Hand-over note: visit to a conveyor builder

They build parcel and pallet conveyors and want about 10,000 servo motors a year with the drive electronics built on, so that they can drop their control cabinets. Some units will turn a belt pulley. Others will sit on an oil-filled gear unit, and its oil must stay out of the motor.

What they need:
- 7.2 Nm continuous at 2,000 rpm and 21.6 Nm peak, with frequent starts and stops. Their lines are level, so no holding brake.
- 400 V three-phase mains, 4 A class, looped from one drive to the next. M25 glands for mains and M16 for control, two of each usable from either side, plus one M16 facing the shaft end.
- IEC FF165 mounting: 130 j6 pilot, four M10 bolts on a 165 mm circle, put in from the motor side. Shaft end 28 k6 x 60 with an 8 x 7 key and M10 centre thread.
- 1,500 N radial pull at the middle of the shaft end, including a pulley of up to 5 kg. Bearings to last 15,000 hours at that load and full speed.
- At most 370 mm long with the shaft, 165 wide and 330 high; at most 17 kg. Fitters will lift it by whatever is on top.
- IP65, in rooms up to 40 °C, with fluff that clogs fans and vents.
- Shaft angle known at switch-on.
- Their stop circuit must remove torque through two independent channels.
- A fitter swaps failed electronics within ten minutes, leaves the site wiring alone, and can't plug the new unit in the wrong way round.

Factory cost should stay under $550.

We machine, wind, paint, assemble and test in house. Around us are foundries, press shops, moulders, extruders, forges, sheet-metal and rubber firms, and electronics assemblers.

## Design

**What the brief comes down to**

Shaft power is 7.2 Nm x 209 rad/s = 1.5 kW. The load cases are 21.6 Nm at the shaft, 1,500 N at 30 mm in front of the flange, and heat that must leave without a fan.

**Fitting motor and electronics into 370 x 165 x 330**

1. **Electronics on top.** They need about 193 x 142 x 122 mm. Behind a 138 mm square motor that volume would add 176 mm and make the unit about 503 long. At the side it would make it over 250 wide. On top, the unit is 330 x 148 x 297.

2. **A square flange.** The usual round FF165 flange is 200 across, which breaks the width limit. A 138 square still holds the 165 circle. Notches along the motor's corners leave 11.2 mm from bolt axis to wall, so a socket 22 mm in diameter passes from behind.

3. **An adapter under the connection box.** A 142 wide box set straight on the motor's flat, 68 above the axis, would cut into the socket's path, which reaches 58.3 + 11 = 69.3. A 31 high adapter with a 94 wide foot clears it. It also puts air between the hot motor and the electronics.

**Making 7.2 Nm without a fan**

4. **Direct drive, permanent magnets.** A 3:1 gear stage would cut motor torque to 2.4 Nm, but at 6,000 rpm and with another oil space to seal. A 74 mm rotor, 60 long, needs a mean air-gap shear of about 14 kPa at rated torque, which suits an enclosed motor.

5. **Twelve single-tooth coils, eight poles.** Coils round single teeth keep the end turns short. Four coils x 60 turns x 0.97 mWb link 0.233 Wb a phase, for about 1.92 Nm/A. So 7.2 Nm takes 3.8 A, and the peak about 11.7 A (estimate).

6. **0.5 mm sheet.** The field alternates at only 4 x 2,000 / 60 = 133 Hz. Thinner sheet would save little loss and need more strokes and dearer metal, so the cost aim decides for M400-50A.

7. **Three magnet rows.** Cogging repeats every 15°. Each row is turned 5° from the last, by keying identical laminations through different keyways. Crowned magnets help too. A 0.3 mm glass bandage holds them and leaves a 0.7 mm air gap.

8. **Stator shrunk into aluminium.** Interference is 0.2 mm. At 180 °C the housing grows about 0.45 mm, so the stator drops in. With both at 110 °C about 0.07 mm remains. Iron castings would add over 6 kg and pass 17 kg.

**Carrying the belt's pull**

9. **A large bearing in front.** The bearing centres are 173 mm apart and the load is 53.5 mm in front of the first. The front bearing takes 1,500 x 226.5 / 173 = 1,964 N, the rear one 464 N. A 6207, rated at about 25.5 kN, lasts (25.5 / 1.964)³ million turns, about 18,000 hours at 2,000 rpm. It locates the shaft. The rear 6205 floats against a wave spring.

10. **C45 shaft.** Where the 28 mm end meets the next step, bending is 45 Nm / 2,155 mm³ = 21 MPa, before any notch effect; even tripled, that is far below C45's fatigue limit of some 250 MPa. At peak torque the key's flanks see 1,543 N / (42 x 3) = 12 MPa.

11. **Seal.** The FKM seal's open side faces outward, toward the gear oil.

**A housing that is cheap to repeat**

12. **Extrusion between two castings.** A one-piece cast pot would need deep cores. The 6063 extrusion brings its notches and screw channels with it and is then sawn, bored, milled, drilled and tapped. Four M6 x 150 screws clamp the shields over it and enter 12 mm of thread.

13. **Gravity-cast shields and rear cover.** Their corner lobes are too heavy for sound pressure casting. A356 in permanent dies, with risers on two opposite corners and chills on the other two, suits 10,000 a year. Adapter, box and inverter cover have thinner walls, so they are pressure-cast in A380.

**Swapping the electronics without touching the wiring**

14. **The inverter lives in its cover.** Site wiring ends on a terminal board in the box. Four screws free the cover, which unplugs as it lifts.

15. **Guide pins first.** Two pins gather 3 mm of misplacement and enter 9.4 mm before the connector shrouds reach their sockets. Turned round, the pins land on two ribs and that end of the cover stands 22 mm high, with no contact touching.

16. **The cover is the heat sink.** The power module is screwed to its roof. About 35 W over 0.08 m² at 10 W/m²K gives a rise of some 44 K (estimate).

17. **Control and stop.** An 18-bit absolute encoder gives the angle at switch-on. One stop input feeds the gate drivers' input side and the other enables them. A self-limiting resistor takes braking energy.

**Keeping water out**

18. O-rings of 2 mm cord sit in 1.6 mm gaps at the shields. Flat gaskets are squeezed 20% against metal stops. Two separate gaskets lie under the adapter, so neither crosses the seam between housing and rear shield. The cover screws lie inside the gasket line, so each has its own O-ring.

**Leads**

19. Three motor leads and the encoder cable rise through the rear shield, adapter and box floor, in slit grommets that let them in with their plugs on. The winding sensor's pair runs to the encoder. An earth lead joins the mains terminal to a stud in the box.

**Making**

- Stamped: stator and rotor laminations, earth clamps.
- Moulded: end insulators, one tool for both ends; the inverter's guard.
- Turned: shaft, then milled and ground; balancing discs.
- Die-cut: gaskets and display foil.
- Assembled outside: four FR4 boards.
- Bought: bearings, seal, encoder, magnets, power module, connectors, plugs, screws, warning signs.

**Assembly**

1. Bond the stator stack, fit liners, insulators and pins, wind, and solder on the coil board. Shrink it into the housing.
2. Build the rotor on the shaft, bandage and balance it, and press on the rear bearing.
3. Fit the front bearing and its ring in the flange shield; add the rotor, shaft ring and seal.
4. Guide the housing over the magnets, add the rear shield, and tighten the tie screws.
5. Fit and align the encoder; close the rear cover.
6. Draw the leads up; screw on adapter and box from inside; fit resistor, terminal board and entry plugs.
7. Build the inverter in its cover, plug it on, screw it down, stick the signs on the shields and test.

For service, the cover comes off alone, and the encoder is reached by four screws at the rear.

**Check against the brief**

| Target | Verdict |
|---|---|
| 7.2 Nm at 2,000 rpm, 4 A | 3.8 A estimated, only 5% under the limit; current and heating to be tested |
| 21.6 Nm peak | to be tested |
| Starts and stops | braking resistor to be sized for the buyer's inertia and stops an hour, then tested |
| 400 V, looped mains | room on the terminal board, but the terminals aren't in the model yet; to be added, then tested |
| Entries | met: two M25 and two M16 a side, one M16 in front |
| FF165 and shaft end | met in size: pilot 130, holes on 165, shaft 28 x 60, key 8 x 7, M10; the pilot's j6 and the shaft end's k6 must go on the drawings |
| 1,500 N, 15,000 h | fatigue life about 18,000 h calculated; grease life at 100 °C or more to be tested |
| 370 x 165 x 330 mm | met without glands: 330 x 148 x 297; whether 165 includes them must be asked |
| 17 kg | met: 14.6 kg, with 2.4 kg left for board parts not yet drawn |
| Lifting by the top | met: 144 N on even one M5 screw is 144 / 14.2 mm² = 10 MPa |
| IP65, oil kept out | to be tested |
| 40 °C, no fan or vents | none fitted; seals and relay need changes first (see below), then temperatures to be tested |
| Angle at switch-on | met: 18-bit absolute encoder |
| Two-channel stop | specified, but its circuit isn't in the model; to be designed and tested |
| Ten-minute swap | to be tested, with two minutes' wait for the discharge |
| Wrong way round | met: one end stands 22 mm high |
| $550 | not costed; the extrusion, 0.5 mm sheet and shared insulator tool serve it |

Weak spots still open:
- Copper loss is about 3 x 3.8² x 2.0 ohm = 87 W hot, which over about 0.15 m² at 10 W/m²K puts the housing near 100 °C in a 40 °C room. That is about the long-term limit of the NBR seals, and iron loss and friction come on top. Before release all losses must be summed, and the seals changed to FKM or the housing given more surface. The housing also burns a hand, as does the cover at 40 + 44 = 84 °C or more, so both shields and the cover carry a hot-surface sign on each side, and the instructions ask for heat-proof gloves. The buyer must say whether that will do.
- Air in the cover may reach 85 °C, the signal relay's limit, so a relay for hotter air is needed.
- With the cover off, a finger can reach the power pins, which sit only 4.6 mm inside an 18 mm wide shroud. The drive must be isolated and discharged first, as the DC link's 21 µF hold 6.7 J at 800 V. A bleed resistor of 1 megohm on the power board brings the link from 800 V to 60 V in 21 s x ln(800 / 60) = 54 s. The signs on the cover say to wait two minutes once the mains is off, which leaves room for tolerances. The pins still need a finger-safe shroud.
- On a belt pulley the seal has no oil and depends on its grease; its life there must be tested.
- The shields' heavy lobes must be checked for voids on the first castings.

design.py (build123d, millimetres) builds the pieces and their assembly, and ends with product, the parts list, where each made piece names the folder of its shop programs. Its other words: bodies: what moves as one, the first standing still; joins: how the copies of a body hold; joints: a tree, each at 0 in the pose drawn; flexible: thin and springy; cables: drawn only; order: each copy with the way it comes from, and how far; show: about six seconds of the product at work; stands: false if it is held, hung or bolted down; mounted: what a wall, door or bench holds; part_of: the larger machine; in_place: wound, tied or threaded where it sits; yearly: how many are made in a year; spec: the ratings, loads, sizes and flows of such a product; drives: what moves each axis; tools: tool points with their payload. Part 1 of 3:

FILE: design.py
"""Servo motor with integrated drive: 8 poles, 7.2 Nm at 2,000 rpm, 400 V, 4 A, IP65."""
import functools
import math

from build123d import *


# Motor pieces are built along their own z, which is the shaft's axis toward the rear; their y is up.
STOCK, POUR_STOCK = 0.6, 1.2  # on the machined faces of pressure and of gravity die castings
DRAFT = math.tan(math.radians(1))
POINT = 140  # drill point
PITCH = {3: 0.5, 4: 0.7, 5: 0.8, 6: 1.0, 10: 1.5}
CLEAR = {3: 3.4, 4: 4.5, 5: 5.5, 6: 6.6}

# Flange, IEC 60072 FF165
FLANGE, FLANGE_T, FLANGE_CLIP = 138, 19, 6.5
AXIS_Z = FLANGE / 2
BOLT_PCD, BOLT_D, BOLT_SEAT_D, BOLT_SEAT_Z = 165, 11, 22, 18.5  # the seat takes an ISO 7089 M10 washer
PILOT_D, PILOT_H = 130, 3.5
DISH_D, DISH_Z, NOSE_D, NOSE_ROOT_D, NOSE_Z = 122, 6, 62, 74, 1.5
MARK_D, MARK_DEEP, FRONT_MARK_Z, REAR_MARK_Z = 26, 1.2, 21.5, 29.5

# Frame: lengths, and one quarter of the section
SHIELD_L, HOUSING_L, REAR_L, CAP_L = 39, 121, 55, 52
HOUSING_X = SHIELD_L
REAR_X = HOUSING_X + HOUSING_L
CAP_X = REAR_X + REAR_L
SIDE, TOP = 68.5, 69
SIDE_END, SIDE_FACET, TOP_FACET, TOP_END = (65.5, 40.5), (61.3, 47), (45.1, 64), (38.5, 68.2)
NOTCH, NOTCH_R = (45.8, 47.7), 9
SEAM = 0.6
PANEL_L, PANEL_R, CAP_SIDE, CAP_R = 13.5, 10, 49.5, 11
SPIGOT_D, SPIGOT_L, SPIGOT_PLAY, ROOM_D = 124, 7, 0.08, 115
RECESS_L = SPIGOT_L + 0.5
HOUSING_RING, GROOVE_D, GROOVE_W, GROOVE_AT = (120, 2), 120.8, 2.8, 2.1  # O-ring and its groove
TIE, TIE_SEAT_Z, TIE_SEAT_D, TIE_L = (57.5, 38.5), 17, 11, 150
TIE_CHANNEL_D = 8.5  # as extruded, with room for the section's tolerance
CAP_SCREW, CAP_SEAT_Z, CAP_SEAT_D = (34, 59.3), 10, 9.5
DOWEL, DOWEL_D, DOWEL_L, DOWEL_PLAY = (36, -59.5), 4, 12, 0.2
FLAT_Y, FLAT_X = 68, 70  # milled seat of the adapter
FOOT_SCREW_X, FOOT_SCREW_Y = (85, 193), 27
LEAD_X, LEAD_L, LEAD_W = 184, 24, 34  # opening for the leads
# The shields and the rear cover are cast with risers on two opposite corners and chills on the other two
FLANGE_RISER, FLANGE_RISER_D, REAR_RISER_D, CAP_RISER_D = (60, 50), 76, 66, 50
SHIELD_CHILL_D, CAP_CHILL_D = 40, 30

# Bearings 6207 and 6205, rings DIN 471 and DIN 472, seal DIN 3760
FRONT_BEARING, FRONT_BEARING_X = (35, 72, 17), 15
REAR_BEARING, REAR_BEARING_X = (25, 52, 15), 189
SEAL, SEAL_STOP_D = (32, 52, 7), 49
SEAL_STOP_Z = NOSE_Z + 0.5 + SEAL[2]
BORE_RING_T, BORE_RING_D, SHAFT_RING_T, SHAFT_RING_D, RING_PLAY = 2.5, 75, 1.5, 33, 0.1
FRONT_HUB_Z, FRONT_RELIEF_D, FRONT_FLOOR_Z = 38, 64, 11
REAR_HUB_Z, REAR_FLOOR_Z, REAR_WALL_Z, REAR_HOLE_D, WAVE_L = 26, 47, 49.5, 24, 3
REAR_SEAT_D = REAR_BEARING[1] + 0.03  # the outer ring floats
ENCODER_D, ENCODER_L, ENCODER_PCD, ENCODER_SEAT_Z = 48, 17.6, 37, 54
ENCODER_X, ENCODER_SEAT_D = REAR_X + ENCODER_SEAT_Z, ENCODER_D + SPIGOT_PLAY / 2
WIRE_HOLE_Y, WIRE_HOLE_D, GROMMET_BORE, GROMMET_SLIT, ENCODER_SOCKET_Y = 44, 13, 9, 0.2, 17

# Stator and rotor
SHEET, SHEETS, STACK_X = 0.5, 120, 70
STACK_L = SHEET * SHEETS
SLOTS, POLES, MAGNET_ROWS = 12, 8, 3
STATOR_D, STATOR_BORE, HOUSING_BORE, SHRINK = 122, 76, 120, 0.2  # the fit keeps 0.07 with the housing at 110 C
STACK_NOTCH = (4, 2)  # clocks the stack in the winding and shrinking fixtures
TOOTH_W, TOOTH_FROM, TOOTH_TO, SLOT_MOUTH = 11, 41, 52, 3
LINER_T, LINER_PLAY, INSULATOR_T, INSULATOR_H = 0.3, 0.05, 3, 10
COIL_L = STACK_L + 2 * INSULATOR_T  # inside; the liners are as long, and reach through both insulators
COIL_FROM, COIL_TO, COIL_GAP, WIRE_D, TURNS = 41.5, 51.5, 1.3, 0.8, 60  # twice COIL_GAP is the winding needle's lane
COIL_PIN_R, COIL_PIN_D, COIL_PIN_L, COIL_PIN_IN, COIL_PIN_BOSS_D = (39.8, 55.3), 1.2, 12, 3.5, 3.2  # a coil's start and finish
COIL_PIN_GRIP = 0.01  # light, so as not to split the boss; the pin's knurl holds it, and is left plain
POST_R, POST_ANGLES, POST_H, PEG_D, PEG_L = 56, (15, 135, 285), 15, 2, 4.5  # uneven, so that the coil board fits one way only
BOARD_T, COIL_BOARD_D, COIL_BOARD_BORE, COIL_BOARD_X = 1.6, 118, 74, STACK_X + STACK_L + POST_H
COIL_HOLE_D, LEAD_HOLE_D, LEAD_PAD_R, LEAD_R = 1.5, 1.5, 41.5, 47
SENSOR, SENSOR_R, SENSOR_HOLE_D, SENSOR_HOLE_AT, SENSOR_LEAD_D = (3, 10, 2.4), 46.5, 6, (52.5, 75), 1.6
PHASE_STARTS = (3, 4, 5)  # the first coils of U, V and W
# Against cogging the magnets are crowned, and each row is turned a third of a cog on from the last
ROTOR_D, MAGNET_W, MAGNET_SEAT, MAGNET_CROWN_R, RIB_R, BANDAGE_T = 74, 23, 32.5, 28, 35, 0.3
SKEW = 360 / math.lcm(SLOTS, POLES) / MAGNET_ROWS
MAGNET_L = STACK_L / MAGNET_ROWS
ROTOR_HOLE_D, ROTOR_HOLE_PCD, DISC_D, DISC_T = 5, 54, 72, 4
ROTOR_KEY, ROTOR_KEY_SEAT, KEYWAY = (6, 6, 56), 3.5, (6.1, 2.8)  # DIN 6885 A
KEYWAY_ANGLES = [(3 * row + 0.5) * 360 / POLES + (1 - row) * SKEW for row in range(MAGNET_ROWS)]  # each row takes the key in another one
ROW_TURNS = [180 - angle for angle in KEYWAY_ANGLES]

# Shaft end IEC 60072 28 k6 x 60, key DIN 6885 A, centre hole DIN 332 DR M10
END_D, END_L, KEY, KEY_SEAT, KEY_X = 28, 60, (8, 7, 50), 4, -30
ROTOR_SEAT_D, COLLAR_D, COLLAR_L, NECK_D, TAIL_D, STUB_D = 42, 48, 6, 31, 20, 10
JOURNAL_X, TAIL_X, STUB_X = 10, 215, 223
FIT, PRESS, KEY_GRIP = 0.012, 0.05, 0.02  # m5 journals; the rotor seat; the keys' P9 seats
END_THREAD, END_CENTRE_D, STUB_THREAD, STUB_CENTRE_D = 22, 14.9, 10, 6
# diameter, from, to
SHAFT_STEPS = [(END_D, -END_L, 0), (SEAL[0], 0, JOURNAL_X),
               (FRONT_BEARING[0] + FIT, JOURNAL_X, FRONT_BEARING_X + FRONT_BEARING[2]),
               (ROTOR_SEAT_D, FRONT_BEARING_X + FRONT_BEARING[2], STACK_X - DISC_T - COLLAR_L),
               (COLLAR_D, STACK_X - DISC_T - COLLAR_L, STACK_X - DISC_T),
               (ROTOR_SEAT_D + PRESS, STACK_X - DISC_T, STACK_X + STACK_L + DISC_T + 2),
               (NECK_D, STACK_X + STACK_L + DISC_T + 2, REAR_BEARING_X),
               (REAR_BEARING[0] + FIT, REAR_BEARING_X, REAR_BEARING_X + REAR_BEARING[2]),
               (TAIL_D, REAR_BEARING_X + REAR_BEARING[2], TAIL_X), (STUB_D, TAIL_X, STUB_X)]
SHAFT_CHAMFER = 1
# key, its middle, the radius of its seat's floor
KEY_SEATS = [(KEY, KEY_X, END_D / 2 - KEY_SEAT), (ROTOR_KEY, STACK_X + STACK_L / 2, ROTOR_SEAT_D / 2 - ROTOR_KEY_SEAT)]

# Adapter, box and cover are built upright, about the middle of the cover screws.
DRIVE_X, DRIVE_L, DRIVE_W, CORNER_R = 153.5, 193, 142, 2.5
ADAPTER_Z, ADAPTER_H, BOX_H, COVER_H = AXIS_Z + FLAT_Y, 31, 45, 77
BOX_Z = ADAPTER_Z + ADAPTER_H
COVER_Z = BOX_Z + BOX_H
WAIST_FRONT, WAIST_REAR, WAIST_W = -90, 96.3, 126
FOOT_W, FOOT_DROP, FOOT_FRONT, COVE_Z, COVE_R, BAND_Z, BAND_R = 94, 3.3, -88, 5.2, 9, 13.5, 4
ADAPTER_FLOOR, ADAPTER_WALL, LAND, LAND_W, LAND_RIM = 5.5, 5.2, (-81, 59), 76, 2
GASKET_T, GASKET_SET, FOOT_GASKET_T, FOOT_GASKET_SET = 2, 1.6, 3, 2.4  # free and squeezed
# One gasket lies on the housing and one on the rear shield, so that neither crosses their seam
FOOT_RECESS, FOOT_GASKET, FOOT_BOSS_D, FOOT_SEAT = (47, LAND_W - 2 * LAND_RIM), (0.2, 3.7), 9, 6.5
FOOT_GASKET_X = (LAND[0] + LAND_RIM + FOOT_RECESS[0] / 2, LAND[1] - LAND_RIM - FOOT_RECESS[0] / 2)
WAIST_GASKET, WAIST_STOP, RIM_GASKET, RIM_STOP = (0.4, 3.6), 3.8, (1, 4.2), 4.4  # in from the outside; each gasket lies round a lip
BOX_SCREW_X, BOX_SCREW_Y = (-72, 74), 53.5
BOX_DOWELS = [(-50, -BOX_SCREW_Y), (40, BOX_SCREW_Y)]
# Two pins at the cover's front lead it on before the plugs meet; turned round, it stays 22 high on two ribs at the box's rear
GUIDE, GUIDE_D, GUIDE_L, GUIDE_IN, GUIDE_NOSE, GUIDE_PLAY = (86.5, 46), 5, 40, 14, (1.2, 6), 0.2
GUIDE_BOSS_D, GUIDE_Z, GUIDE_HOLE_L, GUIDE_MOUTH_D, GUIDE_GLUE, STOP_RIB_W = 8.6, 41, 24, 7.2, 0.03, 6
GUIDES = [(-GUIDE[0], s * GUIDE[1]) for s in (-1, 1)]
COVER_SCREW, COVER_SCREW_L, WASHER_D, WASHER_T = (88, 63), 90, 13, 2.6
SCREW_RING, GLAND_D, GLAND_H = (5, 1.5), 7.4, 2.2  # O-ring that seals each cover screw and keeps it captive, and its seat
BOX_FLOOR, BOX_WALL, SHOULDER_Z, LIP_IN, BROW_Z = 3.5, 5.6, 42, 0.9, 38.5
PAD_FRONT, PAD_TOE, PAD_Z, BLEND_R = -68.5, -60, 5.5, 2.5
# EN 60423 entries: thread, x, z
ENTRIES = [(16, -30, 24.7), (16, -6, 24.7), (25, 23.3, 21.6), (25, 58.4, 21.6)]
FRONT_ENTRY, FRONT_BOSS_D, ENTRY_PITCH = (29.5, 20.2), 25, 1.5
PLUG_HEAD, PLUG_H, PLUG_L, PLUG_RING_T, PLUG_RING_SET = {16: 19.5, 25: 30}, 2.6, 8, 0.6, 0.5
LUG_X, LUG_Y, LUG_Z, LUG_W = 107.6, 64.5, 36.2, 11
CLAMP, CLAMP_R, CLAMP_HOLE_D, CLAMP_T, LOCK_T = (11.5, 13.6), 1.3, 5.2, 1.5, 2.4
CLIP_T, CLIP_LEG = 0.9, 6
WINDOW_L, WINDOW_W = 30, 40
RESISTOR_X, RESISTOR_PITCH, RESISTOR_Z = -24, 60, 5.5
EARTH_STUD, EARTH_Z = (83, 0), 16
TERMINAL_BOARD, TERMINAL_Z, BOARD_R = (-79, 73, 88), 16, 3  # from, to, width
ENTRY_BAY = (-49, 23)  # the board's corner is cut away to here, for the front entry's cable
LEAD_SLOT = (LEAD_X - DRIVE_X - 10, LEAD_X - DRIVE_X + 10, 26)

COVER_WALL, CROWN_R = 4, 370
CROWN = [(-98, 74.4), (-58.5, 84.2), (98, 76)]  # x, z along the middle
SCALLOPS, SCALLOP_X, SCALLOP_PITCH, SCALLOP_R, SCALLOP_DEEP = 7, -37.7, 14.6, 10.5, 1.8
CORNER_PAD, EDGE_R = (81.5, 56.5), 2
DISPLAY_X, DISPLAY_L, DISPLAY_W, DISPLAY_Z, DISPLAY_SLOPE, FOIL_T = 82.5, 16, 90, 78.7, 10, 0.4
LAMPS, LAMP_D = [(DISPLAY_X, y) for y in (-12, 0, 12)], 3
FOIL, FOIL_HOLE_D = (DISPLAY_L - 1, DISPLAY_W - 1.5), LAMP_D + 0.6
SIGN_T, SHIELD_SIGN_D, COVER_SIGN, COVER_SIGN_Z = 0.2, 23, (60, 25), 36  # warning signs; the shields' lie in the round seats
MODULE_X, MODULE_Z, MODULE_PITCH, MODULE_EAR = -14, 71.7, 53, 1
MODULE_SCREW_L, MODULE_WASHER = 6, (7, 0.5)  # M3, so that over 2 of roof stays above the holes
MODULE, MODULE_BASE = (48, 56.7, 12), (38, 50)  # EasyPIM 2B
POWER_Z, SPACER_L, DRIVER_HOLE_D = MODULE_Z - MODULE[2], 40, 8
CONTROL_Z = POWER_Z - BOARD_T - SPACER_L
POWER_BOARD, CONTROL_BOARD = (-79, 77, 126), (-58, 88, 106)  # from, to, width
SPACERS = [(x, y) for x in (-52, 71) for y in (-47, 47)]
GUARD, GUARD_Z, GUARD_T, GUARD_RIM = (180, 128), -2, 2, 9
SHROUD_L, SHROUD_T, SHROUD_PLAY, BAR_PLAY, BAR_HELD = 16, 1.8, 0.4, 0.15, 3  # round the sockets, and round the headers' lower bars
POWER_PLUG, POWER_POLES, POWER_PITCH, POWER_HOLE_D = (-69, -8), 5, 7.62, 2.1  # two rows
POWER_SCREWS = [(POWER_PLUG[0] + 2, POWER_PLUG[1] + s * 27) for s in (-1, 1)]
BLEEDER, BLEEDER_AT = (6.4, 3.2, 0.6), (30, 40)  # drains the DC link once the mains is off
SIGNAL_PLUG_X, SIGNAL_PINS, STACKER, STACKER_PINS, PIN_PITCH = -49, 10, (64, 0), 12, 2.54
SOCKET_H, SOCKET_WALL, SOCKET_FUNNEL, PLUG_IN, MEMORY_AT, MEMORY_SOCKET_H = 22, 1, 0.8, 8, (22, 36), 8
# Screws stand at both ends of each socket that the inverter plugs into
TERMINAL_SCREWS = [(POWER_PLUG[0], POWER_PLUG[1] + s * 25) for s in (-1, 1)] + [(x, s * y) for x, y in ((SIGNAL_PLUG_X + 6, 30), (6, 40), (67, 40)) for s in (-1, 1)]
MAINS_AT, MAINS_PITCH, MAINS_MOUTH = (38, 33), 7.5, (7, 7)  # five poles; a mouth's place out from its pin and over the board
FUSE_X, FUSE_Y, FUSE_HOLE_D = (-34, -22, -10), (9.75, 17.35), 2  # three fuses 6.3 x 32; their bare clips, 7.9 wide, stand 4.1 apart
# The leads' sockets on the terminal board: x, poles, pitch
LEAD_SOCKETS = {"Resistor": (0, 2, POWER_PITCH), "Motor": (13, 3, POWER_PITCH), "Encoder": (55.5, 4, PIN_PITCH)}
LEAD_PLUG_W, LEAD_PLUG_H, LEAD_SOCKET_H, PLUG_GRIP = 6, 12, 9, 0.04
MOTOR_LEAD_D, MOTOR_LEAD_R, ENCODER_LEAD_D, ENCODER_LEAD_R = 2.2, 8, 3, 10  # thickness and bend
MOTOR_RISE, ENCODER_RISE = LEAD_SOCKETS["Motor"][0] + 2 * MOTOR_LEAD_R, LEAD_SOCKETS["Encoder"][0] - 2 * ENCODER_LEAD_R


def corners(x, y):
    return [(sx * x, sy * y) for sx in (-1, 1) for sy in (-1, 1)]


def polar(r, angle):
    return (r * math.cos(math.radians(angle)), r * math.sin(math.radians(angle)))


def turned(x, y, angle):
    c, s = polar(1, angle)
    return (x * c - y * s, x * s + y * c)


BOLT_HOLES = [polar(BOLT_PCD / 2, 45 + 90 * k) for k in range(4)]
ENCODER_SCREWS = [polar(ENCODER_PCD / 2, 30 + 120 * k) for k in range(3)]
FOOT_SCREWS = [(x - DRIVE_X, y) for x in FOOT_SCREW_X for y in (-FOOT_SCREW_Y, FOOT_SCREW_Y)]
BOX_SCREWS = [(x, y) for x in BOX_SCREW_X for y in (-BOX_SCREW_Y, BOX_SCREW_Y)]
MODULE_SCREWS = [(MODULE_X + s * MODULE_PITCH / 2, 0) for s in (-1, 1)]
RESISTOR_SCREWS = [(RESISTOR_X + s * RESISTOR_PITCH / 2, 0) for s in (-1, 1)]
COIL_PINS = [polar(r, k * 360 / SLOTS) for k in range(SLOTS) for r in COIL_PIN_R]
LEAD_PADS = [polar(LEAD_PAD_R, (k - 0.5) * 360 / SLOTS) for k in PHASE_STARTS]
POSTS, SENSOR_HOLE = [polar(POST_R, angle) for angle in POST_ANGLES], polar(*SENSOR_HOLE_AT)
MAGNET_PLACES = [Location((0, 0, row * MAGNET_L), turn + k * 360 / POLES) for row, turn in enumerate(ROW_TURNS) for k in range(POLES)]
# depth of the full thread in tapped holes
TIE_THREAD, CAP_THREAD, FOOT_THREAD, BOX_THREAD, COVER_THREAD, LUG_THREAD, MODULE_THREAD, BOARD_THREAD = 14, 12, 8.8, 10.5, 12.5, 10.5, 5.3, 8
MODULE_DRILL = MODULE_THREAD + 0.8  # flat-bottomed, under the roof


def outline(points, plane=Plane.XY):
    """A sketch through corners (x, y), or (x, y, radius) where they are rounded."""
    with BuildSketch(plane) as sketch:
        with BuildLine():
            Polyline(*[p[:2] for p in points], close=True)
        make_face()
        for x, y, r in (p for p in points if len(p) == 3):
            fillet(sketch.vertices().sort_by_distance((x, y, 0))[0], r)
    return sketch.sketch


def profile(points):
    """The half section (r, z) of a round piece."""
    return outline(points, Plane.XZ)


def plan(x0, x1, width, r, z=0, y=0):
    with BuildSketch(Plane.XY.offset(z)) as sketch:
        with Locations(((x0 + x1) / 2, y)):
            RectangleRounded(x1 - x0, width, r)
    return sketch.sketch


def cone(d0, z0, d1, z1):
    with BuildPart() as part:
        revolve(profile([(0, z0), (d0 / 2, z0), (d1 / 2, z1), (0, z1)]), Axis.Z)
    return part.part


def tube(bore, outside, z0, z1):
    with BuildPart() as part:
        revolve(profile([(bore / 2, z0), (outside / 2, z0), (outside / 2, z1), (bore / 2, z1)]), Axis.Z)
    return part.part


def core_d(d):
    return round(d - PITCH[d], 1)


def drill_depth(d, thread):
    return thread + 2 * PITCH[d]


def tip(d):
    return d / 2 / math.tan(math.radians(POINT / 2))


def drilled(d, depth):
    """A blind hole from z = 0 down."""
    with BuildPart() as part:
        revolve(profile([(0, 0), (d / 2, 0), (d / 2, -depth), (0, -depth - tip(d))]), Axis.Z)
    return part.part


def tapped(d, thread):
    """A blind tapped hole from z = 0 down."""
    with BuildPart() as part:
        add(drilled(core_d(d), drill_depth(d, thread)))
        add(cone(d, -thread, d, 0))
    return part.part


def cored(depth):
    """The tapered lead of an M5 hole in a die casting, from z = 0 down."""
    return cone(2.8, -depth, 3.6, 0)


def end_rib(x, y, z0, z1, width):
    """A rib on the end wall, drafted from its face at z0 to its root at z1."""
    with BuildPart() as part:
        x += math.copysign(6, x)
        loft([plan(x - 6 - r, x + 6 + r, 2 * r, r - 0.5, z, y) for r, z in ((width / 2, z0), (width / 2 + 0.6 * DRAFT * abs(z1 - z0), z1))], ruled=True)
    return part.part


def guide_core(depth=GUIDE_IN - 2):
    """The tapered lead of a guide pin's hole, from z = 0 down."""
    return cone(GUIDE_D - 0.8 - 2 * DRAFT * depth, -depth, GUIDE_D - 0.8, 0)


def places(points, z, down=False):
    return [Location((x, y, z), (180 * down, 0, 0)) for x, y in points]


# ---------------------------------------------------------------- frame

def frame_section(z, inset=0.0, flat=False):
    """Crowned sides and top, with a notch at each corner for the flange bolts; flat: flush with the flange."""
    side_end = (FLANGE / 2, SIDE_END[1] - 2) if flat else SIDE_END
    top_end = (TOP_END[0] - 1.3, FLANGE / 2) if flat else TOP_END
    with BuildSketch(Plane.XY.offset(z)) as sketch:
        with BuildLine():
            FilletPolyline(SIDE_FACET, NOTCH, TOP_FACET, radius=NOTCH_R)
            Line(side_end, SIDE_FACET)
            Line(TOP_FACET, top_end)
            mirror(about=Plane.XZ)
            mirror(about=Plane.YZ)
            for s in (-1, 1):
                side = [(s * side_end[0], -side_end[1]), (s * SIDE, 0), (s * side_end[0], side_end[1])]
                top = [(-top_end[0], s * top_end[1]), (0, s * TOP), (top_end[0], s * top_end[1])]
                for a, b, c in (side, top):
                    Line(a, c) if flat else ThreePointArc(a, b, c)
        make_face()
        if inset:
            scale(by=1 - inset / TOP, about=(0, 0, 0))
    return sketch.sketch


def round_mark(z, side):
    """The shallow round seat on a shield's side."""
    with BuildPart() as part:
        with Locations(Plane((side * (SIDE - MARK_DEEP), 0, z), z_dir=(side, 0, 0))):
            add(cone(MARK_D - 2 * MARK_DEEP, 0, MARK_D + 2, MARK_DEEP + 1))
    return part.part


def spigot_stock(z, way):
    """What the lathe takes from a joint face at z and from the spigot that stands out of it."""
    r, g = (SPIGOT_D - SPIGOT_PLAY) / 2, GROOVE_D / 2
    points = [(FLANGE, 0), (r, 0), (r, GROOVE_AT), (g, GROOVE_AT), (g, GROOVE_AT + GROOVE_W), (r, GROOVE_AT + GROOVE_W),
              (r, SPIGOT_L - 0.8), (r - 0.8, SPIGOT_L), (ROOM_D / 2 - 2, SPIGOT_L), (ROOM_D / 2 - 2, SPIGOT_L + 2), (FLANGE, SPIGOT_L + 2)]
    return profile([(a, z + way * b) for a, b in points])


def cast_spigot(d, length, z, way):
    """A spigot with its stock, blended into the raw face."""
    r, s = d / 2 + POUR_STOCK, POUR_STOCK
    points = [(0, -1), (r + 1.9, -1), (r + 1.9, s), (r + 0.2, s, 1.5), (r, length + s), (0, length + s)]
    with BuildPart() as part:
        revolve(profile([(p[0], z + way * p[1], *p[2:]) for p in points]), Axis.Z)
    return part.part


def rib(r0, r1, z0, z1):
    """A drafted rib along x, from its root at z0 to its crest at z1."""
    with BuildPart() as part:
        root = 1.5 + 2 * DRAFT * abs(z1 - z0)
        section = outline([(-root, z0), (root, z0), (1.5, z1, 1), (-1.5, z1, 1)], Plane.YZ.offset(r0))
        extrude(section, r1 - r0, dir=(1, 0, 0))
    return part.part


@functools.cache
def flange_shield_casting():
    half, end, seat = FLANGE / 2, SHIELD_L + SPIGOT_L + POUR_STOCK, FRONT_BEARING[1] / 2 - POUR_STOCK
    with BuildPart() as part:
        with BuildSketch(Plane.XY.offset(-POUR_STOCK)) as plate:
            Rectangle(FLANGE, FLANGE)
            chamfer(plate.vertices(), FLANGE_CLIP)
        extrude(amount=FLANGE_T + 1 + POUR_STOCK)
        revolve(profile([(0, -3), (100, -3), (100, FLANGE_T - 0.3), (60, FLANGE_T + 0.5), (0, FLANGE_T + 0.5)]), Axis.Z, mode=Mode.INTERSECT)
        extrude(frame_section(DISH_Z, flat=True), FLANGE_T + 1 - DISH_Z, dir=(0, 0, 1))
        loft([frame_section(FLANGE_T + 1, flat=True), frame_section(SHIELD_L - SEAM), frame_section(SHIELD_L + POUR_STOCK, SEAM + POUR_STOCK)], ruled=True)
        add(cast_spigot(SPIGOT_D, SPIGOT_L, SHIELD_L, 1))
        add(cast_spigot(PILOT_D, PILOT_H, 0, -1))
        # dish, hub and cored bore
        revolve(profile([(0, -5), (DISH_D / 2 + 0.3, -5), (DISH_D / 2 - 0.5, DISH_Z, 2), (NOSE_ROOT_D / 2, DISH_Z, 2), (NOSE_D / 2, NOSE_Z, 1),
                         (SEAL_STOP_D / 2 - POUR_STOCK, NOSE_Z), (SEAL_STOP_D / 2 - POUR_STOCK - 0.3, FRONT_FLOOR_Z), (FRONT_RELIEF_D / 2 - 0.2, FRONT_FLOOR_Z, 1.5),
                         (FRONT_RELIEF_D / 2, FRONT_BEARING_X + POUR_STOCK), (seat - 0.7, FRONT_BEARING_X + POUR_STOCK, 1.5), (seat, FRONT_HUB_Z),
                         (seat + 6.6, FRONT_HUB_Z, 1), (seat + 7.6, FRONT_FLOOR_Z, 2), (ROOM_D / 2 - 1, FRONT_FLOOR_Z, 2), (ROOM_D / 2, end), (0, end)]),
                Axis.Z, mode=Mode.SUBTRACT)
        with PolarLocations(0, 8, start_angle=22.5):
            add(rib(seat + 4, ROOM_D / 2 + 1, FRONT_FLOOR_Z - 1, FRONT_HUB_Z - 8))
        with Locations(*BOLT_HOLES):
            add(cone(BOLT_D - 2.2, -POUR_STOCK, BOLT_D - 3.2, FLANGE_T - 3), mode=Mode.SUBTRACT)
        for side in (-1, 1):
            add(round_mark(FRONT_MARK_Z, side), mode=Mode.SUBTRACT)
    return part.part


def make_flange_shield():
    r, seat, ring = PILOT_D / 2, FRONT_BEARING[1] / 2, FRONT_BEARING_X + FRONT_BEARING[2]
    with BuildPart() as part:
        add(flange_shield_casting())
        revolve(profile([(FLANGE, 0), (r, 0), (r, 0.5 - PILOT_H), (r - 0.5, -PILOT_H), (DISH_D / 2 - 2, -PILOT_H), (DISH_D / 2 - 2, -6), (FLANGE, -6)]), Axis.Z, mode=Mode.SUBTRACT)
        revolve(spigot_stock(SHIELD_L, 1), Axis.Z, mode=Mode.SUBTRACT)
        revolve(profile([(0, NOSE_Z), (SEAL[1] / 2 + 0.5, NOSE_Z), (SEAL[1] / 2, NOSE_Z + 0.5), (SEAL[1] / 2, SEAL_STOP_Z), (SEAL_STOP_D / 2, SEAL_STOP_Z),
                         (SEAL_STOP_D / 2, FRONT_BEARING_X), (seat, FRONT_BEARING_X), (seat, ring),
                         (BORE_RING_D / 2, ring), (BORE_RING_D / 2, ring + BORE_RING_T + RING_PLAY), (seat, ring + BORE_RING_T + RING_PLAY),
                         (seat, FRONT_HUB_Z - 0.8), (seat + 0.8, FRONT_HUB_Z), (0, FRONT_HUB_Z)]), Axis.Z, mode=Mode.SUBTRACT)
        with Locations(*BOLT_HOLES):
            add(cone(BOLT_D, -1, BOLT_D, FLANGE_T), mode=Mode.SUBTRACT)
            add(cone(BOLT_SEAT_D, BOLT_SEAT_Z, BOLT_SEAT_D, FLANGE_T + 1), mode=Mode.SUBTRACT)
        with Locations(*places(corners(*TIE), SHIELD_L)):
            add(tapped(6, TIE_THREAD), mode=Mode.SUBTRACT)
        with Locations((*DOWEL, SHIELD_L)):
            add(drilled(DOWEL_D, DOWEL_L / 2 + 1), mode=Mode.SUBTRACT)
    return part.part


def make_stator_housing():
    r, stop = SPIGOT_D / 2, STACK_X - HOUSING_X
    with BuildPart() as part:
        extrude(frame_section(0), HOUSING_L, dir=(0, 0, 1))
        revolve(profile([(0, 0), (r + 0.8, 0), (r, 0.8), (r, RECESS_L), (HOUSING_BORE / 2, RECESS_L), (HOUSING_BORE / 2, stop), (STATOR_D / 2, stop),
                         (STATOR_D / 2, HOUSING_L - RECESS_L - 0.6), (STATOR_D / 2 + 0.6, HOUSING_L - RECESS_L), (r, HOUSING_L - RECESS_L),
                         (r, HOUSING_L - 0.8), (r + 0.8, HOUSING_L), (0, HOUSING_L)]), Axis.Z, mode=Mode.SUBTRACT)
        with Locations(*corners(*TIE)):
            Hole(TIE_CHANNEL_D / 2)
        with Locations((0, FLAT_Y, FLAT_X - HOUSING_X)):
            Box(FLANGE, 5, HOUSING_L, align=(Align.CENTER, Align.MIN, Align.MIN), mode=Mode.SUBTRACT)
        with Locations(*[Location((s * FOOT_SCREW_Y, FLAT_Y, FOOT_SCREW_X[0] - HOUSING_X), (-90, 0, 0)) for s in (-1, 1)]):
            add(tapped(5, FOOT_THREAD), mode=Mode.SUBTRACT)
        with Locations(*places([DOWEL], 0, down=True), *places([DOWEL], HOUSING_L)):
            add(drilled(DOWEL_D + DOWEL_PLAY, DOWEL_L / 2 + 2), mode=Mode.SUBTRACT)
    return part.part


def lead_core():
    """The opening through the rear shield's top."""
    with BuildPart() as part:
        with BuildSketch(Plane((0, TOP + 1, LEAD_X - REAR_X), x_dir=(1, 0, 0), z_dir=(0, -1, 0))):
            RectangleRounded(LEAD_W + 1, LEAD_L + 1, 8)
        extrude(amount=18, taper=2)
    return part.part


@functools.cache
def rear_shield_casting():
    end, seat, floor = SPIGOT_L + POUR_STOCK, REAR_BEARING[1] / 2 - POUR_STOCK, REAR_WALL_Z
    with BuildPart() as part:
        loft([frame_section(-POUR_STOCK, SEAM + POUR_STOCK), frame_section(SEAM), frame_section(REAR_L - SEAM), frame_section(REAR_L + POUR_STOCK, SEAM + POUR_STOCK)], ruled=True)
        add(cast_spigot(SPIGOT_D, SPIGOT_L, 0, -1))
        add(cast_spigot(SPIGOT_D, SPIGOT_L, REAR_L, 1))
        # room for the leads, bearing hub and rear wall
        revolve(profile([(0, -end), (ROOM_D / 2, -end), (ROOM_D / 2 - 1.2, floor, 2), (seat + 7.6, floor, 2), (seat + 6.6, REAR_HUB_Z, 1), (seat, REAR_HUB_Z),
                         (seat - 0.7, REAR_FLOOR_Z - POUR_STOCK, 1.5), (REAR_HOLE_D / 2 - POUR_STOCK, REAR_FLOOR_Z - POUR_STOCK), (REAR_HOLE_D / 2 - 1.4, floor), (REAR_HOLE_D / 2 - POUR_STOCK, REAR_L),
                         (ROOM_D / 2 - 0.4, REAR_L, 1.5), (ROOM_D / 2, REAR_L + end), (0, REAR_L + end)]), Axis.Z, mode=Mode.SUBTRACT)
        with PolarLocations(0, 6):
            add(rib(seat + 4, ROOM_D / 2 + 1, floor + 1, REAR_HUB_Z + 10))
        with Locations((0, WIRE_HOLE_Y)):
            add(cone(WIRE_HOLE_D, floor - 1, WIRE_HOLE_D + 1, REAR_L + 1), mode=Mode.SUBTRACT)
        add(lead_core(), mode=Mode.SUBTRACT)
        for side in (-1, 1):
            add(round_mark(REAR_MARK_Z, side), mode=Mode.SUBTRACT)
    return part.part


def make_rear_shield():
    seat = REAR_SEAT_D / 2
    with BuildPart() as part:
        add(rear_shield_casting())
        revolve(spigot_stock(0, -1), Axis.Z, mode=Mode.SUBTRACT)
        revolve(spigot_stock(REAR_L, 1), Axis.Z, mode=Mode.SUBTRACT)
        revolve(profile([(0, REAR_HUB_Z), (seat + 0.8, REAR_HUB_Z), (seat, REAR_HUB_Z + 0.8), (seat, REAR_FLOOR_Z), (REAR_HOLE_D / 2, REAR_FLOOR_Z),
                         (REAR_HOLE_D / 2, ENCODER_SEAT_Z), (ENCODER_SEAT_D / 2, ENCODER_SEAT_Z), (ENCODER_SEAT_D / 2, REAR_L + 1), (0, REAR_L + 1)]), Axis.Z, mode=Mode.SUBTRACT)
        with Locations(*corners(*TIE)):
            Hole(CLEAR[6] / 2)
            add(cone(TIE_SEAT_D, TIE_SEAT_Z, TIE_SEAT_D, REAR_L), mode=Mode.SUBTRACT)
        with Locations(*places(corners(*CAP_SCREW), REAR_L)):
            add(tapped(5, CAP_THREAD), mode=Mode.SUBTRACT)
        with Locations(*ENCODER_SCREWS):
            Hole(3 / 2)
        with Locations(*places([DOWEL], 0, down=True)):
            add(drilled(DOWEL_D, DOWEL_L / 2 + 1), mode=Mode.SUBTRACT)
        with Locations((0, FLAT_Y, 0)):
            Box(FLANGE, 5, REAR_L, align=(Align.CENTER, Align.MIN, Align.MIN), mode=Mode.SUBTRACT)
        with Locations(*[Location((s * FOOT_SCREW_Y, FLAT_Y, FOOT_SCREW_X[1] - REAR_X), (-90, 0, 0)) for s in (-1, 1)]):
            add(tapped(5, FOOT_THREAD), mode=Mode.SUBTRACT)
    return part.part


def crowned(z, side, side_end, top, top_end):
    """A section of four arcs, with straight facets between their ends."""
    with BuildSketch(Plane.XY.offset(z)) as sketch:
        with BuildLine():
            for s in (-1, 1):
                ThreePointArc((s * side_end[0], -side_end[1]), (s * side, 0), (s * side_end[0], side_end[1]))
                ThreePointArc((-top_end[0], s * top_end[1]), (0, s * top), (top_end[0], s * top_end[1]))
            for a, b in zip(corners(*side_end), corners(*top_end)):
                Line(a, b)
        make_face()
    return sketch.sketch


def side_view(x, half, length, r):
    """The rear cover or its panel from the side: drafted, with round rear corners."""
    less = half - DRAFT * length
    return outline([(-half, -POUR_STOCK), (half, -POUR_STOCK), (less, length, r), (-less, length, r)], Plane.YZ.offset(x))


def tapered(side, side_end, top, top_end, length):
    with BuildPart() as part:
        k = 1 - DRAFT * length / side
        loft([crowned(-POUR_STOCK, side, side_end, top, top_end),
              crowned(length, side * k, [v * k for v in side_end], top * k, [v * k for v in top_end])], ruled=True)
    return part.part


@functools.cache
def rear_cover_casting():
    wall = TOP_FACET[0] - 0.7
    with BuildPart() as panels:
        extrude(side_view(-wall, TOP_FACET[1] - 3, CAP_L - 15, 1), 2 * wall, dir=(1, 0, 0))
        extrude(side_view(-TOP, SIDE_FACET[1] + 0.3, PANEL_L, PANEL_R), 2 * TOP, dir=(1, 0, 0))
        roots = [e for e in panels.edges() if abs(abs(e.center().X) - wall) < 0.01 and abs(e.center().Y) < SIDE_FACET[1] + 1 and 0 < e.center().Z < PANEL_L + 0.1]
        fillet(roots, NOTCH_R)
        add(tapered(SIDE, SIDE_END, TOP + 4, (46.3, 70.2), CAP_L), mode=Mode.INTERSECT)
    with BuildPart() as shell:
        wide, narrow = (34, TOP + 2.2, CAP_L, CAP_R), (52, TOP - 9, CAP_L - 0.4, CAP_R - 4)
        loft([side_view(-narrow[0], *narrow[1:]), side_view(-wide[0], *wide[1:]), side_view(wide[0], *wide[1:]), side_view(narrow[0], *narrow[1:])], ruled=True)
        add(tapered(CAP_SIDE, (TOP_FACET[0], TOP_FACET[1] + 2), TOP, (TOP_FACET[0] - 1, TOP_END[1] - 0.2), CAP_L + 1), mode=Mode.INTERSECT)
    with BuildPart() as room:
        revolve(profile([(0, -2), (SPIGOT_D / 2 - POUR_STOCK - 0.6, -2), (SPIGOT_D / 2 - POUR_STOCK - 1.6, CAP_L - 4, 6), (0, CAP_L - 4)]), Axis.Z)
        extrude(outline([(-41.5, -2), (41.5, -2), (40.4, CAP_L - 3.5, 2), (-40.4, CAP_L - 3.5, 2)], Plane.XZ), TOP, both=True, mode=Mode.INTERSECT)
        revolve(profile([(0, -2), (SPIGOT_D / 2 - POUR_STOCK, -2), (SPIGOT_D / 2 - POUR_STOCK - 0.2, RECESS_L - POUR_STOCK), (0, RECESS_L - POUR_STOCK)]), Axis.Z)
    with BuildPart() as part:
        add(shell.part)
        add(panels.part)
        add(room.part, mode=Mode.SUBTRACT)
        with Locations(*corners(*CAP_SCREW)):
            add(cone(CAP_SEAT_D + 0.2, CAP_SEAT_Z + POUR_STOCK, CAP_SEAT_D + 1.6, CAP_L + 1), mode=Mode.SUBTRACT)
    return part.part


def make_rear_cover():
    r = SPIGOT_D / 2
    with BuildPart() as part:
        add(rear_cover_casting())
        revolve(profile([(0, -2), (FLANGE, -2), (FLANGE, 0), (r + 0.8, 0), (r, 0.8), (r, RECESS_L), (0, RECESS_L)]), Axis.Z, mode=Mode.SUBTRACT)
        with Locations(*corners(*CAP_SCREW)):
            Hole(CLEAR[5] / 2)
            add(cone(CAP_SEAT_D, CAP_SEAT_Z, CAP_SEAT_D, CAP_L), mode=Mode.SUBTRACT)
    return part.part


# ---------------------------------------------------------------- stator and rotor

def slot_corners(k=0, inset=0.0):
    """The slot between tooth k and the next, from one side of its mouth round to the other."""
    half = 180 / SLOTS
    mouth, lip = SLOT_MOUTH / 2, STATOR_BORE / 2 + 1.2 + inset
    flank = [turned(u, TOOTH_W / 2 + inset, -half) for u in (TOOTH_FROM + inset, TOOTH_TO - inset)]
    side = [(STATOR_BORE / 2 - 1, -mouth), (lip, -mouth), *flank]
    points = side + [((TOOTH_TO - inset) / math.cos(math.radians(half)), 0)] + [(x, -y) for x, y in reversed(side)]
    return [turned(x, y, half + 2 * half * k) for x, y in points]


def notch_corners():
    """The notch behind the top tooth."""
    x, y = STACK_NOTCH[0] / 2, STATOR_D / 2 - STACK_NOTCH[1]
    return [(-x, y), (x, y), (x, STATOR_D / 2 + 0.5), (-x, STATOR_D / 2 + 0.5)]


def make_stator_lamination():
    with BuildPart() as part:
        with BuildSketch() as sheet:
            Circle((STATOR_D + SHRINK) / 2)
            Circle(STATOR_BORE / 2, mode=Mode.SUBTRACT)
            with PolarLocations(0, SLOTS):
                add(outline(slot_corners()), mode=Mode.SUBTRACT)
            add(outline(notch_corners()), mode=Mode.SUBTRACT)
        extrude(amount=SHEET)
    return part.part


def make_slot_liner():
    with BuildPart() as part:
        extrude(outline(slot_corners()[1:-1] + slot_corners(inset=LINER_T)[-2:0:-1]), COIL_L, dir=(0, 0, 1))
    return part.part


def make_end_insulator():
    """The liners' ends locate it. A cap on each tooth lies between an inner flange and an outer wall, which keep the coil and hold its two pins."""
    wall, inner = TOOTH_TO / math.cos(math.pi / SLOTS) + 0.4, COIL_PIN_R[0]
    with BuildPart() as tooth:
        flange = [(inner - 1.05, -7.8), (inner + 0.85, -5.7)]
        extrude(outline(flange + [(x, -y) for x, y in reversed(flange)], Plane.XY.offset(INSULATOR_T)), INSULATOR_H - INSULATOR_T - 1, taper=1)
        with Locations(*[(r, 0) for r in COIL_PIN_R]):
            add(cone(COIL_PIN_BOSS_D, INSULATOR_T, COIL_PIN_BOSS_D - 0.25, INSULATOR_H))
    with BuildPart() as post:
        revolve(profile([(0, INSULATOR_T), (1.7, INSULATOR_T), (1.5, POST_H), (PEG_D / 2, POST_H), (PEG_D / 2 - 0.05, POST_H + PEG_L - 1), (0.4, POST_H + PEG_L), (0, POST_H + PEG_L)]), Axis.Z)
    with BuildPart() as part:
        with BuildSketch():
            Circle(POST_R + 1.8)
            Circle(STATOR_BORE / 2 + 0.15, mode=Mode.SUBTRACT)
            with PolarLocations(0, SLOTS):
                add(outline(slot_corners(inset=-LINER_PLAY)), mode=Mode.SUBTRACT)
        extrude(amount=INSULATOR_T)
        revolve(profile([(wall, INSULATOR_T), (wall + 2.2, INSULATOR_T), (wall + 2, INSULATOR_H), (wall + 0.2, INSULATOR_H)]), Axis.Z)
        with PolarLocations(0, SLOTS):
            add(tooth.part)
        with Locations(*POSTS):
            add(post.part)
        with Locations(*places(COIL_PINS, INSULATOR_H)):
            Hole((COIL_PIN_D - COIL_PIN_GRIP) / 2, COIL_PIN_IN)
    return part.part


def coil_build(u):
    """How thick the winding is at a radius."""
    return u * math.tan(math.pi / SLOTS) - COIL_GAP - TOOTH_W / 2 - LINER_T


def make_coil():
    """It lies round one tooth, along x; the winding needle wraps each end on its pin."""
    core_w, wrap = TOOTH_W + 2 * LINER_T, STACK_L / 2 + INSULATOR_H + 2 * WIRE_D
    with BuildPart() as part:
        for u in (COIL_FROM, COIL_TO):
            build = coil_build(u)
            with BuildSketch(Plane.YZ.offset(u)):
                RectangleRounded(core_w + 2 * build, COIL_L + 2 * build, build)
        loft(ruled=True)
        Box(2 * STATOR_D, core_w, COIL_L, mode=Mode.SUBTRACT)
        for u, pin in zip((COIL_FROM + 1.5, COIL_TO - 1.5), COIL_PIN_R):
            with BuildLine() as way:
                FilletPolyline((u, 0, COIL_L / 2 + 1), (u, 0, wrap), (pin + math.copysign((COIL_PIN_D + WIRE_D) / 2, u - pin), 0, wrap), radius=1.5)
            with BuildSketch(Plane((u, 0, COIL_L / 2 + 1))):
                Circle(WIRE_D / 2)
            sweep(path=way.line)
            with Locations((pin, 0, wrap)):
                add(tube(COIL_PIN_D, COIL_PIN_D + 2 * WIRE_D, -1.5 * WIRE_D, 1.5 * WIRE_D))
    return part.part


def make_coil_pin():
    with BuildPart() as part:
        r = COIL_PIN_D / 2
        revolve(profile([(0, 0), (r - 0.2, 0), (r, 0.3), (r, COIL_PIN_L - 1), (r - 0.4, COIL_PIN_L), (0, COIL_PIN_L)]), Axis.Z)
    return part.part


def make_coil_board():
    with BuildPart() as part:
        with BuildSketch():
            Circle(COIL_BOARD_D / 2)
            for d, points in ((COIL_BOARD_BORE, [(0, 0)]), (COIL_HOLE_D, COIL_PINS), (LEAD_HOLE_D, LEAD_PADS), (PEG_D + 0.1, POSTS), (SENSOR_HOLE_D, [SENSOR_HOLE])):
                with Locations(*points):
                    Circle(d / 2, mode=Mode.SUBTRACT)
        extrude(amount=BOARD_T)
    return part.part


def rotor_corners():
    """Eight magnet seats, with a locating rib between each two."""
    edge = MAGNET_W / 2 + 0.1
    top = math.sqrt(RIB_R ** 2 - edge ** 2) + 1
    return [turned(x, y, k * 360 / POLES) for k in range(POLES) for x, y in ((top, -edge), (MAGNET_SEAT, -edge), (MAGNET_SEAT, edge), (top, edge))]


def rotor_bore():
    with BuildSketch() as sketch:
        Circle(ROTOR_SEAT_D / 2)
        for angle in KEYWAY_ANGLES:
            Rectangle(ROTOR_SEAT_D / 2 + KEYWAY[1], KEYWAY[0], rotation=angle, align=(Align.MIN, Align.CENTER))
    return sketch.sketch


def make_rotor_lamination():
    with BuildPart() as part:
        with BuildSketch():
            add(outline(rotor_corners()))
            add(rotor_bore(), mode=Mode.SUBTRACT)
            with PolarLocations(ROTOR_HOLE_PCD / 2, POLES):
                Circle(ROTOR_HOLE_D / 2, mode=Mode.SUBTRACT)
        extrude(amount=SHEET)
    return part.part


def make_magnet():
    with BuildPart() as part:
        with BuildSketch():
            with Locations((ROTOR_D / 2 - MAGNET_CROWN_R, 0)):
                Circle(MAGNET_CROWN_R)
            with Locations((MAGNET_SEAT, 0)):
                Rectangle(10, MAGNET_W, align=(Align.MIN, Align.CENTER), mode=Mode.INTERSECT)
        extrude(amount=MAGNET_L)
    return part.part


def make_bandage():
    """Its resin fills up beside the magnets' crowns."""
    with BuildPart() as part:
        add(tube(ROTOR_D - 1, ROTOR_D + 2 * BANDAGE_T, 0, STACK_L))
        with Locations(*MAGNET_PLACES):
            add(make_magnet(), mode=Mode.SUBTRACT)
    return part.part


def make_balancing_disc():
    with BuildPart() as part:
        add(tube(ROTOR_SEAT_D, DISC_D, 0, DISC_T))
        chamfer(part.edges().filter_by(GeomType.CIRCLE), 0.5)
    return part.part


def shaft_outline(stock=lambda step: 0):
    """(r, z) from the shaft end to the encoder stub, with a lead-in on each step."""
    points, collar = [], [step[0] for step in SHAFT_STEPS].index(COLLAR_D)
    for k, step in enumerate(SHAFT_STEPS):
        r, z0, z1 = step[0] / 2 + stock(step), *step[1:]
        c = (SHAFT_CHAMFER if k < 2 else SHAFT_CHAMFER / 2) + stock(step)
        points += [(r - c, z0), (r, z0 + c)] if k <= collar else [(r, z0)]
        points += [(r, z1 - c), (r - c, z1)] if k >= collar else [(r, z1)]
    return points


def centre_hole(d):
    return cone(1, (0.5 - d / 2) / math.tan(math.radians(30)), d, 0)

def make_shaft():
    with BuildPart() as part:
        revolve(profile([(0, -END_L), *shaft_outline(), (0, STUB_X)]), Axis.Z)
        add(tube(SHAFT_RING_D, COLLAR_D, FRONT_BEARING_X - SHAFT_RING_T - RING_PLAY, FRONT_BEARING_X), mode=Mode.SUBTRACT)
        with Locations(Location((0, 0, -END_L), (180, 0, 0))):
            add(tapped(10, END_THREAD), mode=Mode.SUBTRACT)
            add(centre_hole(END_CENTRE_D), mode=Mode.SUBTRACT)
        with Locations((0, 0, STUB_X)):
            add(tapped(4, STUB_THREAD), mode=Mode.SUBTRACT)
            add(centre_hole(STUB_CENTRE_D), mode=Mode.SUBTRACT)
        for (width, height, length), z, floor in KEY_SEATS:
            with BuildSketch(Plane((-floor, 0, z), x_dir=(0, 0, 1), z_dir=(-1, 0, 0))):
                SlotOverall(length, width - KEY_GRIP)
            extrude(amount=height, mode=Mode.SUBTRACT)
    return part.part


def make_key(width, height, length):
    with BuildPart() as part:
        with BuildSketch():
            SlotOverall(length, width)
        extrude(amount=height)
        chamfer(part.edges().filter_by(Plane.XY), 0.3)
    return part.part


def make_bearing_ring(sizes, inner):
    bore, outside, width = sizes
    split = bore + 0.32 * (outside - bore)
    track, ball = (bore + outside) / 4 - 0.5, 0.26 * width
    with BuildPart() as part:
        add(tube(bore, split, 0, width) if inner else tube(split + 0.2, outside, 0, width))
        with Locations((0, 0, width / 2)):
            Torus(track, ball + 0.02 * (not inner), mode=Mode.ADD if inner else Mode.SUBTRACT)
        chamfer([e for e in part.edges().filter_by(GeomType.CIRCLE) if abs(2 * e.radius - (bore if inner else outside)) < 0.01], 0.6)
    return part.part


def make_retaining_ring(bore, outside, thickness, lug_d):
    with BuildPart() as part:
        with BuildSketch():
            Circle(outside / 2)
            Circle(bore / 2, mode=Mode.SUBTRACT)
            with Locations(*[polar(lug_d / 2, s * 9) for s in (-1, 1)]):
                Circle(2.6)
                Circle(1.25, mode=Mode.SUBTRACT)
            with Locations((outside / 2, 0)):
                Rectangle(outside / 2, 1, mode=Mode.SUBTRACT)
        extrude(amount=thickness)
    return part.part


def make_shaft_seal():
    """Its open side faces the gear unit's oil."""
    bore, outside, width = SEAL[0] / 2, SEAL[1] / 2, SEAL[2]
    with BuildPart() as part:
        revolve(profile([(outside + 0.1, 0.5), (outside + 0.1, width), (bore + 1.5, width), (bore + 1.2, 4.5), (bore - 0.2, 2.6), (bore + 1, 1.4), (bore + 3, 1.4, 0.8),
                         (bore + 3.2, width - 2, 0.8), (outside - 2, width - 2, 0.8), (outside - 1.6, 0), (outside - 0.4, 0)]), Axis.Z)
    return part.part


def make_encoder_housing():
    with BuildPart() as part:
        revolve(profile([(14.5, 0), (ENCODER_D / 2, 0), (ENCODER_D / 2, ENCODER_L - 4), (5, ENCODER_L - 4), (5, ENCODER_L - 6.5), (14.5, ENCODER_L - 6.5)]), Axis.Z)
        with Locations((0, ENCODER_SOCKET_Y, ENCODER_L - 2)):
            Box(16, 6, 4)  # keyed socket
        with Locations(*ENCODER_SCREWS):
            Hole(CLEAR[3] / 2)
    return part.part


def make_encoder_hub():
    stub = STUB_X - TAIL_X
    with BuildPart() as part:
        revolve(profile([(STUB_D / 2 + 0.01, 1), (8, 1), (8, stub), (14, stub), (14, stub + 1), (4.5, stub + 1), (4.5, stub + 2), (CLEAR[4] / 2, stub + 2),
                         (CLEAR[4] / 2, stub), (STUB_D / 2 + 0.01, stub)]), Axis.Z)
    return part.part


# ---------------------------------------------------------------- adapter and connection box

def waist(inset, z=0):
    return plan(WAIST_FRONT + inset, WAIST_REAR - inset, WAIST_W - 2 * inset, max(CORNER_R - inset, 2), z)


def rim(inset, z=0):
    return plan(inset - DRIVE_L / 2, DRIVE_L / 2 - inset, DRIVE_W - 2 * inset, max(CORNER_R - inset, 2), z)


def foot_recess(inset, z=0, x=0):
    return plan(x + inset - FOOT_RECESS[0] / 2, x + FOOT_RECESS[0] / 2 - inset, FOOT_RECESS[1] - 2 * inset, max(CORNER_R - inset, 2), z)


def lead_window(grow, z):
    x = LEAD_X - DRIVE_X
    return plan(x - LEAD_L / 2 - grow, x + LEAD_L / 2 + grow, LEAD_W + 2 * grow, 8 + grow, z)


def rabbet(inside, z):
    """All that lies above z outside a sketch."""
    with BuildPart() as part:
        extrude(rim(-20, z), 5)
        extrude(inside, 5, mode=Mode.SUBTRACT)
    return part.part


@functools.cache
def adapter_casting():
    top = ADAPTER_H + STOCK
    cove = [(FOOT_W / 2, -FOOT_DROP), (FOOT_W / 2 + 0.5, COVE_Z, COVE_R), (WAIST_W / 2 - 0.3, BAND_Z, BAND_R), (WAIST_W / 2, top)]
    side = [(FOOT_FRONT, -FOOT_DROP), (WAIST_FRONT + 0.3, BAND_Z + 4, 30), (WAIST_FRONT, top), (WAIST_REAR, top), (WAIST_REAR - 0.6, -FOOT_DROP)]
    with BuildPart() as saddle:
        extrude(frame_section(0), DRIVE_L, both=True)
    with BuildPart() as room:
        loft([plan(WAIST_FRONT + 6.5, WAIST_REAR - 6, FOOT_W - 11, 4, ADAPTER_FLOOR), waist(ADAPTER_WALL + 0.4, BAND_Z + 2.5), waist(ADAPTER_WALL, top)], ruled=True)
        for x, y in BOX_SCREWS + BOX_DOWELS:
            y += math.copysign(5, y)
            loft([plan(x - 5.2, x + 5.2, 20.4, 5, 0, y), plan(x - 4.6, x + 4.6, 19.2, 4.5, top, y)], ruled=True, mode=Mode.SUBTRACT)
    with BuildPart() as part:
        extrude(outline(side, Plane.XZ), WAIST_W, both=True)
        extrude(outline(cove + [(-p[0], *p[1:]) for p in reversed(cove)], Plane.YZ), DRIVE_L, both=True, mode=Mode.INTERSECT)
        fillet([e for e in part.edges() if e.bounding_box().size.Z > 0.01], CORNER_R)
        with Locations(Plane.YZ.shift_origin((0, 0, 0.7 - FLAT_Y))):
            add(saddle.part, mode=Mode.SUBTRACT)
        # the land that bears on the motor, and the gaskets' recesses
        loft([plan(*LAND, LAND_W, 5, -STOCK), plan(LAND[0] - 0.3, LAND[1] + 0.3, LAND_W + 0.6, 5, 3)], ruled=True)
        for x in FOOT_GASKET_X:
            loft([foot_recess(-0.2, -1, x), foot_recess(0, FOOT_GASKET_SET, x)], ruled=True, mode=Mode.SUBTRACT)
        add(room.part, mode=Mode.SUBTRACT)
        # the screws clamp through solid bosses
        with Locations(*FOOT_SCREWS):
            add(cone(FOOT_BOSS_D - 0.2, -STOCK, FOOT_BOSS_D, FOOT_GASKET_SET))
            add(cone(FOOT_BOSS_D + 2, ADAPTER_FLOOR, FOOT_BOSS_D + 1, FOOT_SEAT))
        add(adapter_window(), mode=Mode.SUBTRACT)
        with Locations(*places(BOX_SCREWS, top)):
            add(cored(12.5), mode=Mode.SUBTRACT)
    return part.part


def adapter_window():
    with BuildPart() as part:
        loft([lead_window(0, FOOT_GASKET_SET), lead_window(0.2, ADAPTER_FLOOR + 1)], ruled=True)
    return part.part


def make_adapter():
    with BuildPart() as part:
        add(adapter_casting())
        extrude(plan(LAND[0] - 1, LAND[1] + 1, LAND_W + 1, 5), -1, mode=Mode.SUBTRACT)
        extrude(rim(-5, ADAPTER_H), 2, mode=Mode.SUBTRACT)
        add(rabbet(waist(WAIST_STOP, ADAPTER_H - GASKET_SET), ADAPTER_H - GASKET_SET), mode=Mode.SUBTRACT)
        with Locations(*FOOT_SCREWS):
            Hole(CLEAR[5] / 2)
        with Locations(*places(BOX_SCREWS, ADAPTER_H)):
            add(tapped(5, BOX_THREAD), mode=Mode.SUBTRACT)
        with Locations(*places(BOX_DOWELS, ADAPTER_H)):
            add(drilled(DOWEL_D, DOWEL_L / 2 + 1), mode=Mode.SUBTRACT)
    return part.part


def make_frame_gasket(edge, band, thickness=GASKET_T):
    with BuildPart() as part:
        extrude(edge(band[0]), thickness)
        extrude(edge(band[1]), thickness, mode=Mode.SUBTRACT)
    return part.part


def make_lead_grommet():
    """The leads are laid in through slits; its flange is caught between the rear shield and the adapter."""
    with BuildPart() as part:
        extrude(lead_window(0, -2), ADAPTER_FLOOR + 2)
        extrude(lead_window(2.5, 0), FOOT_GASKET_SET)
        for d, points, side in ((MOTOR_LEAD_D, pin_field((MOTOR_RISE, 0), 1, 3, POWER_PITCH), Align.MAX), (ENCODER_LEAD_D, [(ENCODER_RISE, 0)], Align.MIN)):
            with Locations(*points):
                Hole(d / 2)
                Box(LEAD_L, GROMMET_SLIT, LEAD_L, align=(side, Align.CENTER, Align.CENTER), mode=Mode.SUBTRACT)
    return part.part


def make_wall_grommet():
    bore, waist, flange, wall = GROMMET_BORE / 2, WIRE_HOLE_D / 2, WIRE_HOLE_D / 2 + 1.5, REAR_L - REAR_WALL_Z
    with BuildPart() as part:
        revolve(profile([(bore, -2), (waist - 0.5, -2), (flange, 0), (waist, 0), (waist, wall), (flange, wall), (flange, wall + 1.5, 0.7), (bore, wall + 1.5)]), Axis.Z)
        Box(WIRE_HOLE_D, GROMMET_SLIT, 4 * wall, align=(Align.MAX, Align.CENTER, Align.CENTER), mode=Mode.SUBTRACT)
    return part.part


def entry_planes():
    """Each entry's thread, and its mouth with z pointing out."""
    sides = [(d, Plane((x, s * DRIVE_W / 2, z), x_dir=(1, 0, 0), z_dir=(0, s, 0))) for s in (-1, 1) for d, x, z in ENTRIES]
    return sides + [(16, Plane((-DRIVE_L / 2, *FRONT_ENTRY), x_dir=(0, 1, 0), z_dir=(-1, 0, 0)))]


def entry_core(d):
    return cone(d - ENTRY_PITCH - 1.2, -3.8, d - ENTRY_PITCH - 0.7, 0)


def rear_cores():
    """What the rear slide forms: a pocket in each corner post, and the lead of each lug's hole."""
    cores = []
    for lug in lug_planes():
        with BuildPart() as pocket:
            with BuildSketch(Plane.YZ.offset(DRIVE_L / 2 + 1)):
                with Locations((lug.origin.Y, 19)):
                    RectangleRounded(7.4, 21, 3)
            extrude(amount=-10.5, taper=2)
        cores += [pocket.part, lug.offset(STOCK + 0.2) * cored(11)]
    return cores


def box_window():
    x = LEAD_X - DRIVE_X
    with BuildPart() as part:
        loft([plan(x - WINDOW_L / 2, x + WINDOW_L / 2, WINDOW_W, 6, -STOCK), plan(x - WINDOW_L / 2 - 0.3, x + WINDOW_L / 2 + 0.3, WINDOW_W + 0.6, 6, BOX_FLOOR + 1)], ruled=True)
    return part.part
